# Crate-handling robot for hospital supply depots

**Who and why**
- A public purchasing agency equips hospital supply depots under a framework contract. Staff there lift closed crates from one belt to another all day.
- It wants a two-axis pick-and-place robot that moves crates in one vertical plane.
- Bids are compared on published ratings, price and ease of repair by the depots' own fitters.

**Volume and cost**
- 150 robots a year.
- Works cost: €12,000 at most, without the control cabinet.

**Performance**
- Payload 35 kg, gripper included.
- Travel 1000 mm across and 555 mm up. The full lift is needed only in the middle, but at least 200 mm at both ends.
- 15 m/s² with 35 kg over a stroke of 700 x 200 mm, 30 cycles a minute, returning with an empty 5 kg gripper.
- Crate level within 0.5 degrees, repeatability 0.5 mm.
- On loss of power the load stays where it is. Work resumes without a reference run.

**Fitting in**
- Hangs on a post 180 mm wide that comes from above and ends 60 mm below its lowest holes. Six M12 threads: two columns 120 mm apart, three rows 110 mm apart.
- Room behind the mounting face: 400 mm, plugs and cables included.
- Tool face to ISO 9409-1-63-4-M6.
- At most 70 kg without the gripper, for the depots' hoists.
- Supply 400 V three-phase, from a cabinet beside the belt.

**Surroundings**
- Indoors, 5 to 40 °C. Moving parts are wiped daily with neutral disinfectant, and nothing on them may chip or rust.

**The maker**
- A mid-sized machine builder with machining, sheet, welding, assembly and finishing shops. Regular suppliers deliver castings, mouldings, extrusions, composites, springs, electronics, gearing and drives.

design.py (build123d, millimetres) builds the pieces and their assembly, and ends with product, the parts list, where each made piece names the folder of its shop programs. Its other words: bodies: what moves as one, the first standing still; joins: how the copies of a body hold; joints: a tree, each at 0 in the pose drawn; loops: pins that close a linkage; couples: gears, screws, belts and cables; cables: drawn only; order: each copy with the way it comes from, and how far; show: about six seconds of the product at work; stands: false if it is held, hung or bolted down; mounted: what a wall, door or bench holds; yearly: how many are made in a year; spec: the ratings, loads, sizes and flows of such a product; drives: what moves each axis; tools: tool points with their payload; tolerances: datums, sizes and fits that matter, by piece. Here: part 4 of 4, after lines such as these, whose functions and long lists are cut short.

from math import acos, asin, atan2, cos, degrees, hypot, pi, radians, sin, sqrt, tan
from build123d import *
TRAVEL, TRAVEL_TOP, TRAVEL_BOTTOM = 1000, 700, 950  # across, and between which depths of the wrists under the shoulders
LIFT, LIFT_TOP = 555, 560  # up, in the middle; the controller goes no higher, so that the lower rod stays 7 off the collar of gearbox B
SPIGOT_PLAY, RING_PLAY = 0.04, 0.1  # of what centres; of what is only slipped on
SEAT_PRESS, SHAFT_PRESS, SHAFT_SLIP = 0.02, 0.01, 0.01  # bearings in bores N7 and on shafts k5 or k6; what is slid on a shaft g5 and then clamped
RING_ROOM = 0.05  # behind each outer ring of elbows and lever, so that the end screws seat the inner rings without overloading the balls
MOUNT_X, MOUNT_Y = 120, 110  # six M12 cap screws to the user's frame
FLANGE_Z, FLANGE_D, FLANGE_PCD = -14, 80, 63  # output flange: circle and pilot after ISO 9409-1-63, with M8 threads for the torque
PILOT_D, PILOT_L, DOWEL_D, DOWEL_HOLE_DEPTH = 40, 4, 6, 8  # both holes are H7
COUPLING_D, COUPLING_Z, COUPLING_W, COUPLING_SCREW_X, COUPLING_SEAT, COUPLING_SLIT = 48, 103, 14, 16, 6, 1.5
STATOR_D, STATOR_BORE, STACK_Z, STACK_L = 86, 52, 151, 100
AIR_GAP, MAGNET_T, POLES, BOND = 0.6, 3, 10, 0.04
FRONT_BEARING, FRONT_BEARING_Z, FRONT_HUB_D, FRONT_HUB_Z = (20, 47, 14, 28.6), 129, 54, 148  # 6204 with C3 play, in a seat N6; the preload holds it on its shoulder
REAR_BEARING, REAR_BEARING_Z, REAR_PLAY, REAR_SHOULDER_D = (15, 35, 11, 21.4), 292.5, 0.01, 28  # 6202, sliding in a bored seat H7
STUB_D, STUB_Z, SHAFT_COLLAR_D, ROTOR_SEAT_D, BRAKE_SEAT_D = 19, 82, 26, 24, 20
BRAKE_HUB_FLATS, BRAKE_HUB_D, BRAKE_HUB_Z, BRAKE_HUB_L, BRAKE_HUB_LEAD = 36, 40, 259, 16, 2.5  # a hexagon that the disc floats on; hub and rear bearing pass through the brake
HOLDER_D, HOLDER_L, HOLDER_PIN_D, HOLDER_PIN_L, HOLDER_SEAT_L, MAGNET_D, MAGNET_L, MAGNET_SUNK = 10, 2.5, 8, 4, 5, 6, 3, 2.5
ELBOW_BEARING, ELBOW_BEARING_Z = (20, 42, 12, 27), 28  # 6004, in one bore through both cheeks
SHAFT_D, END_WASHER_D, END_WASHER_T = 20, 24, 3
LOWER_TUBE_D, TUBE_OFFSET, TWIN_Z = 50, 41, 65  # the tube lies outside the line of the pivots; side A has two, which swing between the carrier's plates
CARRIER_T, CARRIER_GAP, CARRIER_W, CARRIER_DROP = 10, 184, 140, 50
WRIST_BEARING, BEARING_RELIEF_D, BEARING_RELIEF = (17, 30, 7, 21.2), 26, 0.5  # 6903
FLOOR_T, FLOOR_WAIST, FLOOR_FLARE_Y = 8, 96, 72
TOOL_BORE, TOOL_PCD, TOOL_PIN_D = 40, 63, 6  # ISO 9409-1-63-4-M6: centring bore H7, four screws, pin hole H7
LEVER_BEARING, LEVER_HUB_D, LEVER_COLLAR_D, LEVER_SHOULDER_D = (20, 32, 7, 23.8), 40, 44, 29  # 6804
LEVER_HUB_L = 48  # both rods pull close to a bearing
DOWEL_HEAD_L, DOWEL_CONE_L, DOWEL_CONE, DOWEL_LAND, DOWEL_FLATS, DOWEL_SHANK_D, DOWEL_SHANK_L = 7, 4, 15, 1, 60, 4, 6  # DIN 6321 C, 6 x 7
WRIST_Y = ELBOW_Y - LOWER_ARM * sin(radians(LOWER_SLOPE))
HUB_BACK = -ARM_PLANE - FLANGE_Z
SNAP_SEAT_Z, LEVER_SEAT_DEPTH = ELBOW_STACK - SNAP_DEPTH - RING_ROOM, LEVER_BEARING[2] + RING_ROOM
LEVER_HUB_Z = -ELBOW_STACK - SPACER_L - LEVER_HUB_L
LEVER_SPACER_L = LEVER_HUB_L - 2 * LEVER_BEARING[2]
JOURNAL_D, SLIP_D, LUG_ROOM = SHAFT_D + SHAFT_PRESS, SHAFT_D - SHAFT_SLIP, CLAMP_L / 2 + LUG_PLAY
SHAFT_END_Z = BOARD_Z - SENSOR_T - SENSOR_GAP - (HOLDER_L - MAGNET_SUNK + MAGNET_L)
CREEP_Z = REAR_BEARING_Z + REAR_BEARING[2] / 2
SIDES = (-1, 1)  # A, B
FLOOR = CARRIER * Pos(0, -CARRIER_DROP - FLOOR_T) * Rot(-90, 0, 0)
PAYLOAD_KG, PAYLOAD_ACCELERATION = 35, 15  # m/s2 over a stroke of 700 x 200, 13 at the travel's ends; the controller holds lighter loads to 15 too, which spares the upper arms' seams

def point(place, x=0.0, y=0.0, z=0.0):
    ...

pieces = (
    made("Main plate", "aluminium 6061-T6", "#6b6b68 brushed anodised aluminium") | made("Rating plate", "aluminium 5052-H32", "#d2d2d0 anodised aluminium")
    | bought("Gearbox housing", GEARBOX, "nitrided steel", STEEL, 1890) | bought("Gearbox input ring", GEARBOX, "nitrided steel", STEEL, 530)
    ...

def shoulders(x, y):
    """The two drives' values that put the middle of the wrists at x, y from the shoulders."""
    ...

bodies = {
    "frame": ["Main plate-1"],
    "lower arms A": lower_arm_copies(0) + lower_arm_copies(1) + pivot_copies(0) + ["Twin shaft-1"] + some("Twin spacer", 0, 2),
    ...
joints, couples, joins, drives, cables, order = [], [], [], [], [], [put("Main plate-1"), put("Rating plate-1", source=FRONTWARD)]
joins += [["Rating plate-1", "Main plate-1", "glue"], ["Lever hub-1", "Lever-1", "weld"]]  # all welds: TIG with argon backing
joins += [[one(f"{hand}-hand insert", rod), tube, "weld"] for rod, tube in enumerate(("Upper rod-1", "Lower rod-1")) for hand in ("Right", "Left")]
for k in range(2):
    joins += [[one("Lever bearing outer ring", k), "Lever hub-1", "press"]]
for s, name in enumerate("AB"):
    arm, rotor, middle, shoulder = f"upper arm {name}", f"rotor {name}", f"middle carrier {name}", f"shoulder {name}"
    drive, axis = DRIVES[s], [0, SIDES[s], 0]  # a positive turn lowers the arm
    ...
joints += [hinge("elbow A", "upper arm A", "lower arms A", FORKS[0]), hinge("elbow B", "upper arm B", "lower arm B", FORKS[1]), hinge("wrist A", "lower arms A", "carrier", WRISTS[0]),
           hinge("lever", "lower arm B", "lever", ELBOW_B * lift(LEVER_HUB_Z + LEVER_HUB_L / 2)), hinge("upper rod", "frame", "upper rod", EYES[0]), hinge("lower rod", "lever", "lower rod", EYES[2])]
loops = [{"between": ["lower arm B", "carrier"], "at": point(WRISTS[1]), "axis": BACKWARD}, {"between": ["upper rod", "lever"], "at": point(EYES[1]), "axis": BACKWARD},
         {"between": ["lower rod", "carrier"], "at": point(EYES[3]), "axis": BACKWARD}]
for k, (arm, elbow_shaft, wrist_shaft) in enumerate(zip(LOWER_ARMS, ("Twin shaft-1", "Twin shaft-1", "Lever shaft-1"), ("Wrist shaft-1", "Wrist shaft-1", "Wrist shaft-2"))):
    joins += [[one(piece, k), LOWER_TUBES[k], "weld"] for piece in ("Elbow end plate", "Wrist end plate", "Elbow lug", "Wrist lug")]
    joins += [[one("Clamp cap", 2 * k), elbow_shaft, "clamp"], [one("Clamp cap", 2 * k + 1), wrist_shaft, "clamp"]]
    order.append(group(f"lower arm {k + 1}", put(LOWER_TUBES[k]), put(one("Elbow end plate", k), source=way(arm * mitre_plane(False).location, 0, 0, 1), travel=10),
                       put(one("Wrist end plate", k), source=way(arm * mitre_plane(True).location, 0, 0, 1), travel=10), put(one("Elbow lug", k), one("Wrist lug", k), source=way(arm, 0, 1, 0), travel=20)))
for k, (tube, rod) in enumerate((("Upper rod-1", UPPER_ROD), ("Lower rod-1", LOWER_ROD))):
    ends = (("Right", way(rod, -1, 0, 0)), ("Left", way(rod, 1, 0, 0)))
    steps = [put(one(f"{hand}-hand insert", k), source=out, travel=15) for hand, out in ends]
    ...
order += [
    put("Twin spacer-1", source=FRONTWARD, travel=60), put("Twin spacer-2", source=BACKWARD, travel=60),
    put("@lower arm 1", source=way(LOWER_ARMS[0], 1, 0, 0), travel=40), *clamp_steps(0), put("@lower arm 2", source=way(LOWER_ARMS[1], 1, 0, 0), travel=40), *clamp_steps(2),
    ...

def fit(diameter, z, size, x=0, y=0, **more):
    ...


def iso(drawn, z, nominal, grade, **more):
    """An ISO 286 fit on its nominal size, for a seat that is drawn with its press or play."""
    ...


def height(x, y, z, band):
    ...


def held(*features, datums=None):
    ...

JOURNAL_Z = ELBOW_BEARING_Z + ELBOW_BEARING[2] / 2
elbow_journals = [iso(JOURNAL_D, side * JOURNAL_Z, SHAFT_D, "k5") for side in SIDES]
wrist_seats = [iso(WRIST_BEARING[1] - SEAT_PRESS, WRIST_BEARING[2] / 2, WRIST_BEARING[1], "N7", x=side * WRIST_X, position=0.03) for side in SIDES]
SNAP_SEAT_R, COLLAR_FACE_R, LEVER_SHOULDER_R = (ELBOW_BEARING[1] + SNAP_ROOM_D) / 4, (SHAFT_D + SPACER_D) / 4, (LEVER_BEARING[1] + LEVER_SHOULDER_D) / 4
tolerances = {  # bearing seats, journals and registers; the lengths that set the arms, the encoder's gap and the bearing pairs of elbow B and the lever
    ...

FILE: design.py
    "Motor shaft": held(iso(STUB_D, COUPLING_Z, STUB_D, "j6"), iso(FRONT_BEARING[0] + SHAFT_PRESS, FRONT_BEARING_Z + 7, FRONT_BEARING[0], "k5"), fit(ROTOR_SEAT_D - BOND, STACK_Z + STACK_L / 2, "h7"),
                        iso(BRAKE_SEAT_D - SHAFT_SLIP, BRAKE_HUB_Z + BRAKE_HUB_L / 2, BRAKE_SEAT_D, "g5"), iso(REAR_BEARING[0] + SHAFT_PRESS, CREEP_Z, REAR_BEARING[0], "k6"),
                        height(REAR_BEARING[0] / 2 + 1, 0, REAR_BEARING_Z, 0.1), height(HOLDER_D / 2, 0, SHAFT_END_Z, 0.1),
                        datums=[[(SHAFT_COLLAR_D + FRONT_BEARING[0]) / 4, 0, FRONT_BEARING_Z + FRONT_BEARING[2]], [(FRONT_BEARING[0] + SHAFT_PRESS) / 2, 0, FRONT_BEARING_Z + 7]]),
    "Magnet holder": held(height(1, 0, HOLDER_L - MAGNET_SUNK, 0.05), datums=[[HOLDER_D / 2 - 0.5, 0, 0]]),
    "Arm hub": {"features": [fit(PILOT_D - SPIGOT_PLAY, HUB_BACK - 1, "h8"), fit(DOWEL_SHANK_D - SEAT_PRESS, HUB_BACK + DOWEL_SHANK_L / 2, "H7", FLANGE_PCD / 2, position=0.05)]},
    "Fork": {"datums": [[SNAP_SEAT_R, 0, SNAP_SEAT_Z]],
             "features": [*[iso(ELBOW_BEARING[1] - SEAT_PRESS, side * (ELBOW_BEARING_Z + 4), ELBOW_BEARING[1], "N7", position=0.05) for side in SIDES],  # from the hub's pilot
                          height(SNAP_SEAT_R, 0, -SNAP_SEAT_Z, RING_ROOM)]},
    "Wrist lug": held({"at": [0, -SHAFT_D / 2, 0], "size": "H7", "position": 0.1}),  # from the elbow's pin
    "Twin shaft": held(*elbow_journals, *[iso(SLIP_D, side * TWIN_Z, SHAFT_D, "g5") for side in SIDES]),
    "Lever shaft": held(*elbow_journals, iso(SLIP_D, 0, SHAFT_D, "g5"), iso(SLIP_D, LEVER_HUB_Z + LEVER_HUB_L / 2, SHAFT_D, "g5"),
                        height(COLLAR_FACE_R, 0, -ELBOW_BEARING_Z, RING_ROOM), datums=[[COLLAR_FACE_R, 0, ELBOW_BEARING_Z], [JOURNAL_D / 2, 0, JOURNAL_Z]]),
    "Lever spacer": held(height(COLLAR_FACE_R, 0, LEVER_SPACER_L, RING_ROOM), datums=[[COLLAR_FACE_R, 0, 0]]),
    "Lever hub": held(*[iso(LEVER_BEARING[1] - SEAT_PRESS, z, LEVER_BEARING[1], "N7") for z in (LEVER_BEARING[2] / 2, LEVER_HUB_L - LEVER_BEARING[2] / 2)],
                      height(LEVER_SHOULDER_R, 0, LEVER_HUB_L - LEVER_SEAT_DEPTH, RING_ROOM), datums=[[LEVER_SHOULDER_R, 0, LEVER_SEAT_DEPTH]]),
    "Wrist shaft": held(*[iso(WRIST_BEARING[0] + SHAFT_PRESS, side * (CARRIER_GAP + WRIST_BEARING[2]) / 2, WRIST_BEARING[0], "k6") for side in SIDES], *[iso(SLIP_D, z, SHAFT_D, "g5") for z in (-TWIN_Z, 0, TWIN_Z)]),
    "Carrier front": {"features": wrist_seats},
    "Carrier back": {"features": wrist_seats},
    "Carrier floor": {"features": [fit(TOOL_BORE, FLOOR_T / 2, "H7"), fit(TOOL_PIN_D, FLOOR_T / 2, "H7", TOOL_PCD / 2)]},
}

product = {
    "name": "Two-axis planar parallel pick-and-place robot",
    "yearly": 150,
    "pieces": pieces,
    "bodies": bodies,
    "joins": joins,
    "joints": joints,
    "loops": loops,
    "couples": couples,
    "drives": drives,
    "tools": [{"on": "Carrier floor-1", "at": point(FLOOR), "payload_kg": PAYLOAD_KG}],
    # The cabinet, which is left out, feeds each motor through its two M23 sockets:
    # - motor: a servo drive on 3 x 400 V gives 6.3 A, 15 A at peak, through the power socket and three leads of 1.5 mm2 to the winding's plug; a fourth lead earths the housing
    # - brake: the drive's brake output, 24 V 0.85 A to release and 12 V to hold (5 W), through the power socket and a pair of 0.5 mm2 to the coil's plug
    # - encoder: 12 V 0.1 A, a 3.6 V cell for the turn count (15 uA), and RS-485 to the drive's feedback input, through the signal socket and one cable to J1 of the board
    # - earth: the main plate takes the cell's earth lead on its own M5 thread
    # - winding sensor: a pair from the winding's plug through the power socket to the drive's PTC input
    # - stop: the cell's stop buttons and guards work the drives' two safe-torque-off inputs and drop the brake outputs
    "cables": cables,
    "tolerances": tolerances,
    "order": order,
    "show": [{"move": shoulders(x, y), "seconds": seconds} for x, y, seconds in (
        (-TRAVEL / 2, -TRAVEL_TOP, 0.8), (-TRAVEL / 2, -TRAVEL_BOTTOM, 0.5), (-TRAVEL / 2, -TRAVEL_TOP, 0.5), (0, -LIFT_TOP, 0.6), (TRAVEL / 2, -TRAVEL_TOP, 0.6),
        (TRAVEL / 2, -TRAVEL_BOTTOM, 0.5), (TRAVEL / 2, -TRAVEL_TOP, 0.5), (0, -LIFT_TOP, 0.6), (0, -LIFT_TOP - LIFT, 0.8), (0, WRIST_Y, 0.6))],
    "spec": {"grams": 60000, "volts": 400, "mates": [["Main plate-1", f"holes {MOUNT_X}"], ["Carrier floor-1", f"PCD {TOOL_PCD}"]],
             "loads": [{"on": "Carrier floor-1", "newtons": round(PAYLOAD_KG * (9.81 + PAYLOAD_ACCELERATION)), "way": [0, 0, -1], "at": point(FLOOR)},
                       {"on": "Carrier floor-1", "newtons": PAYLOAD_KG * PAYLOAD_ACCELERATION, "way": [1, 0, 0], "at": point(FLOOR)}]},
    "stands": False,
    "mounted": ["Main plate-1"],
}
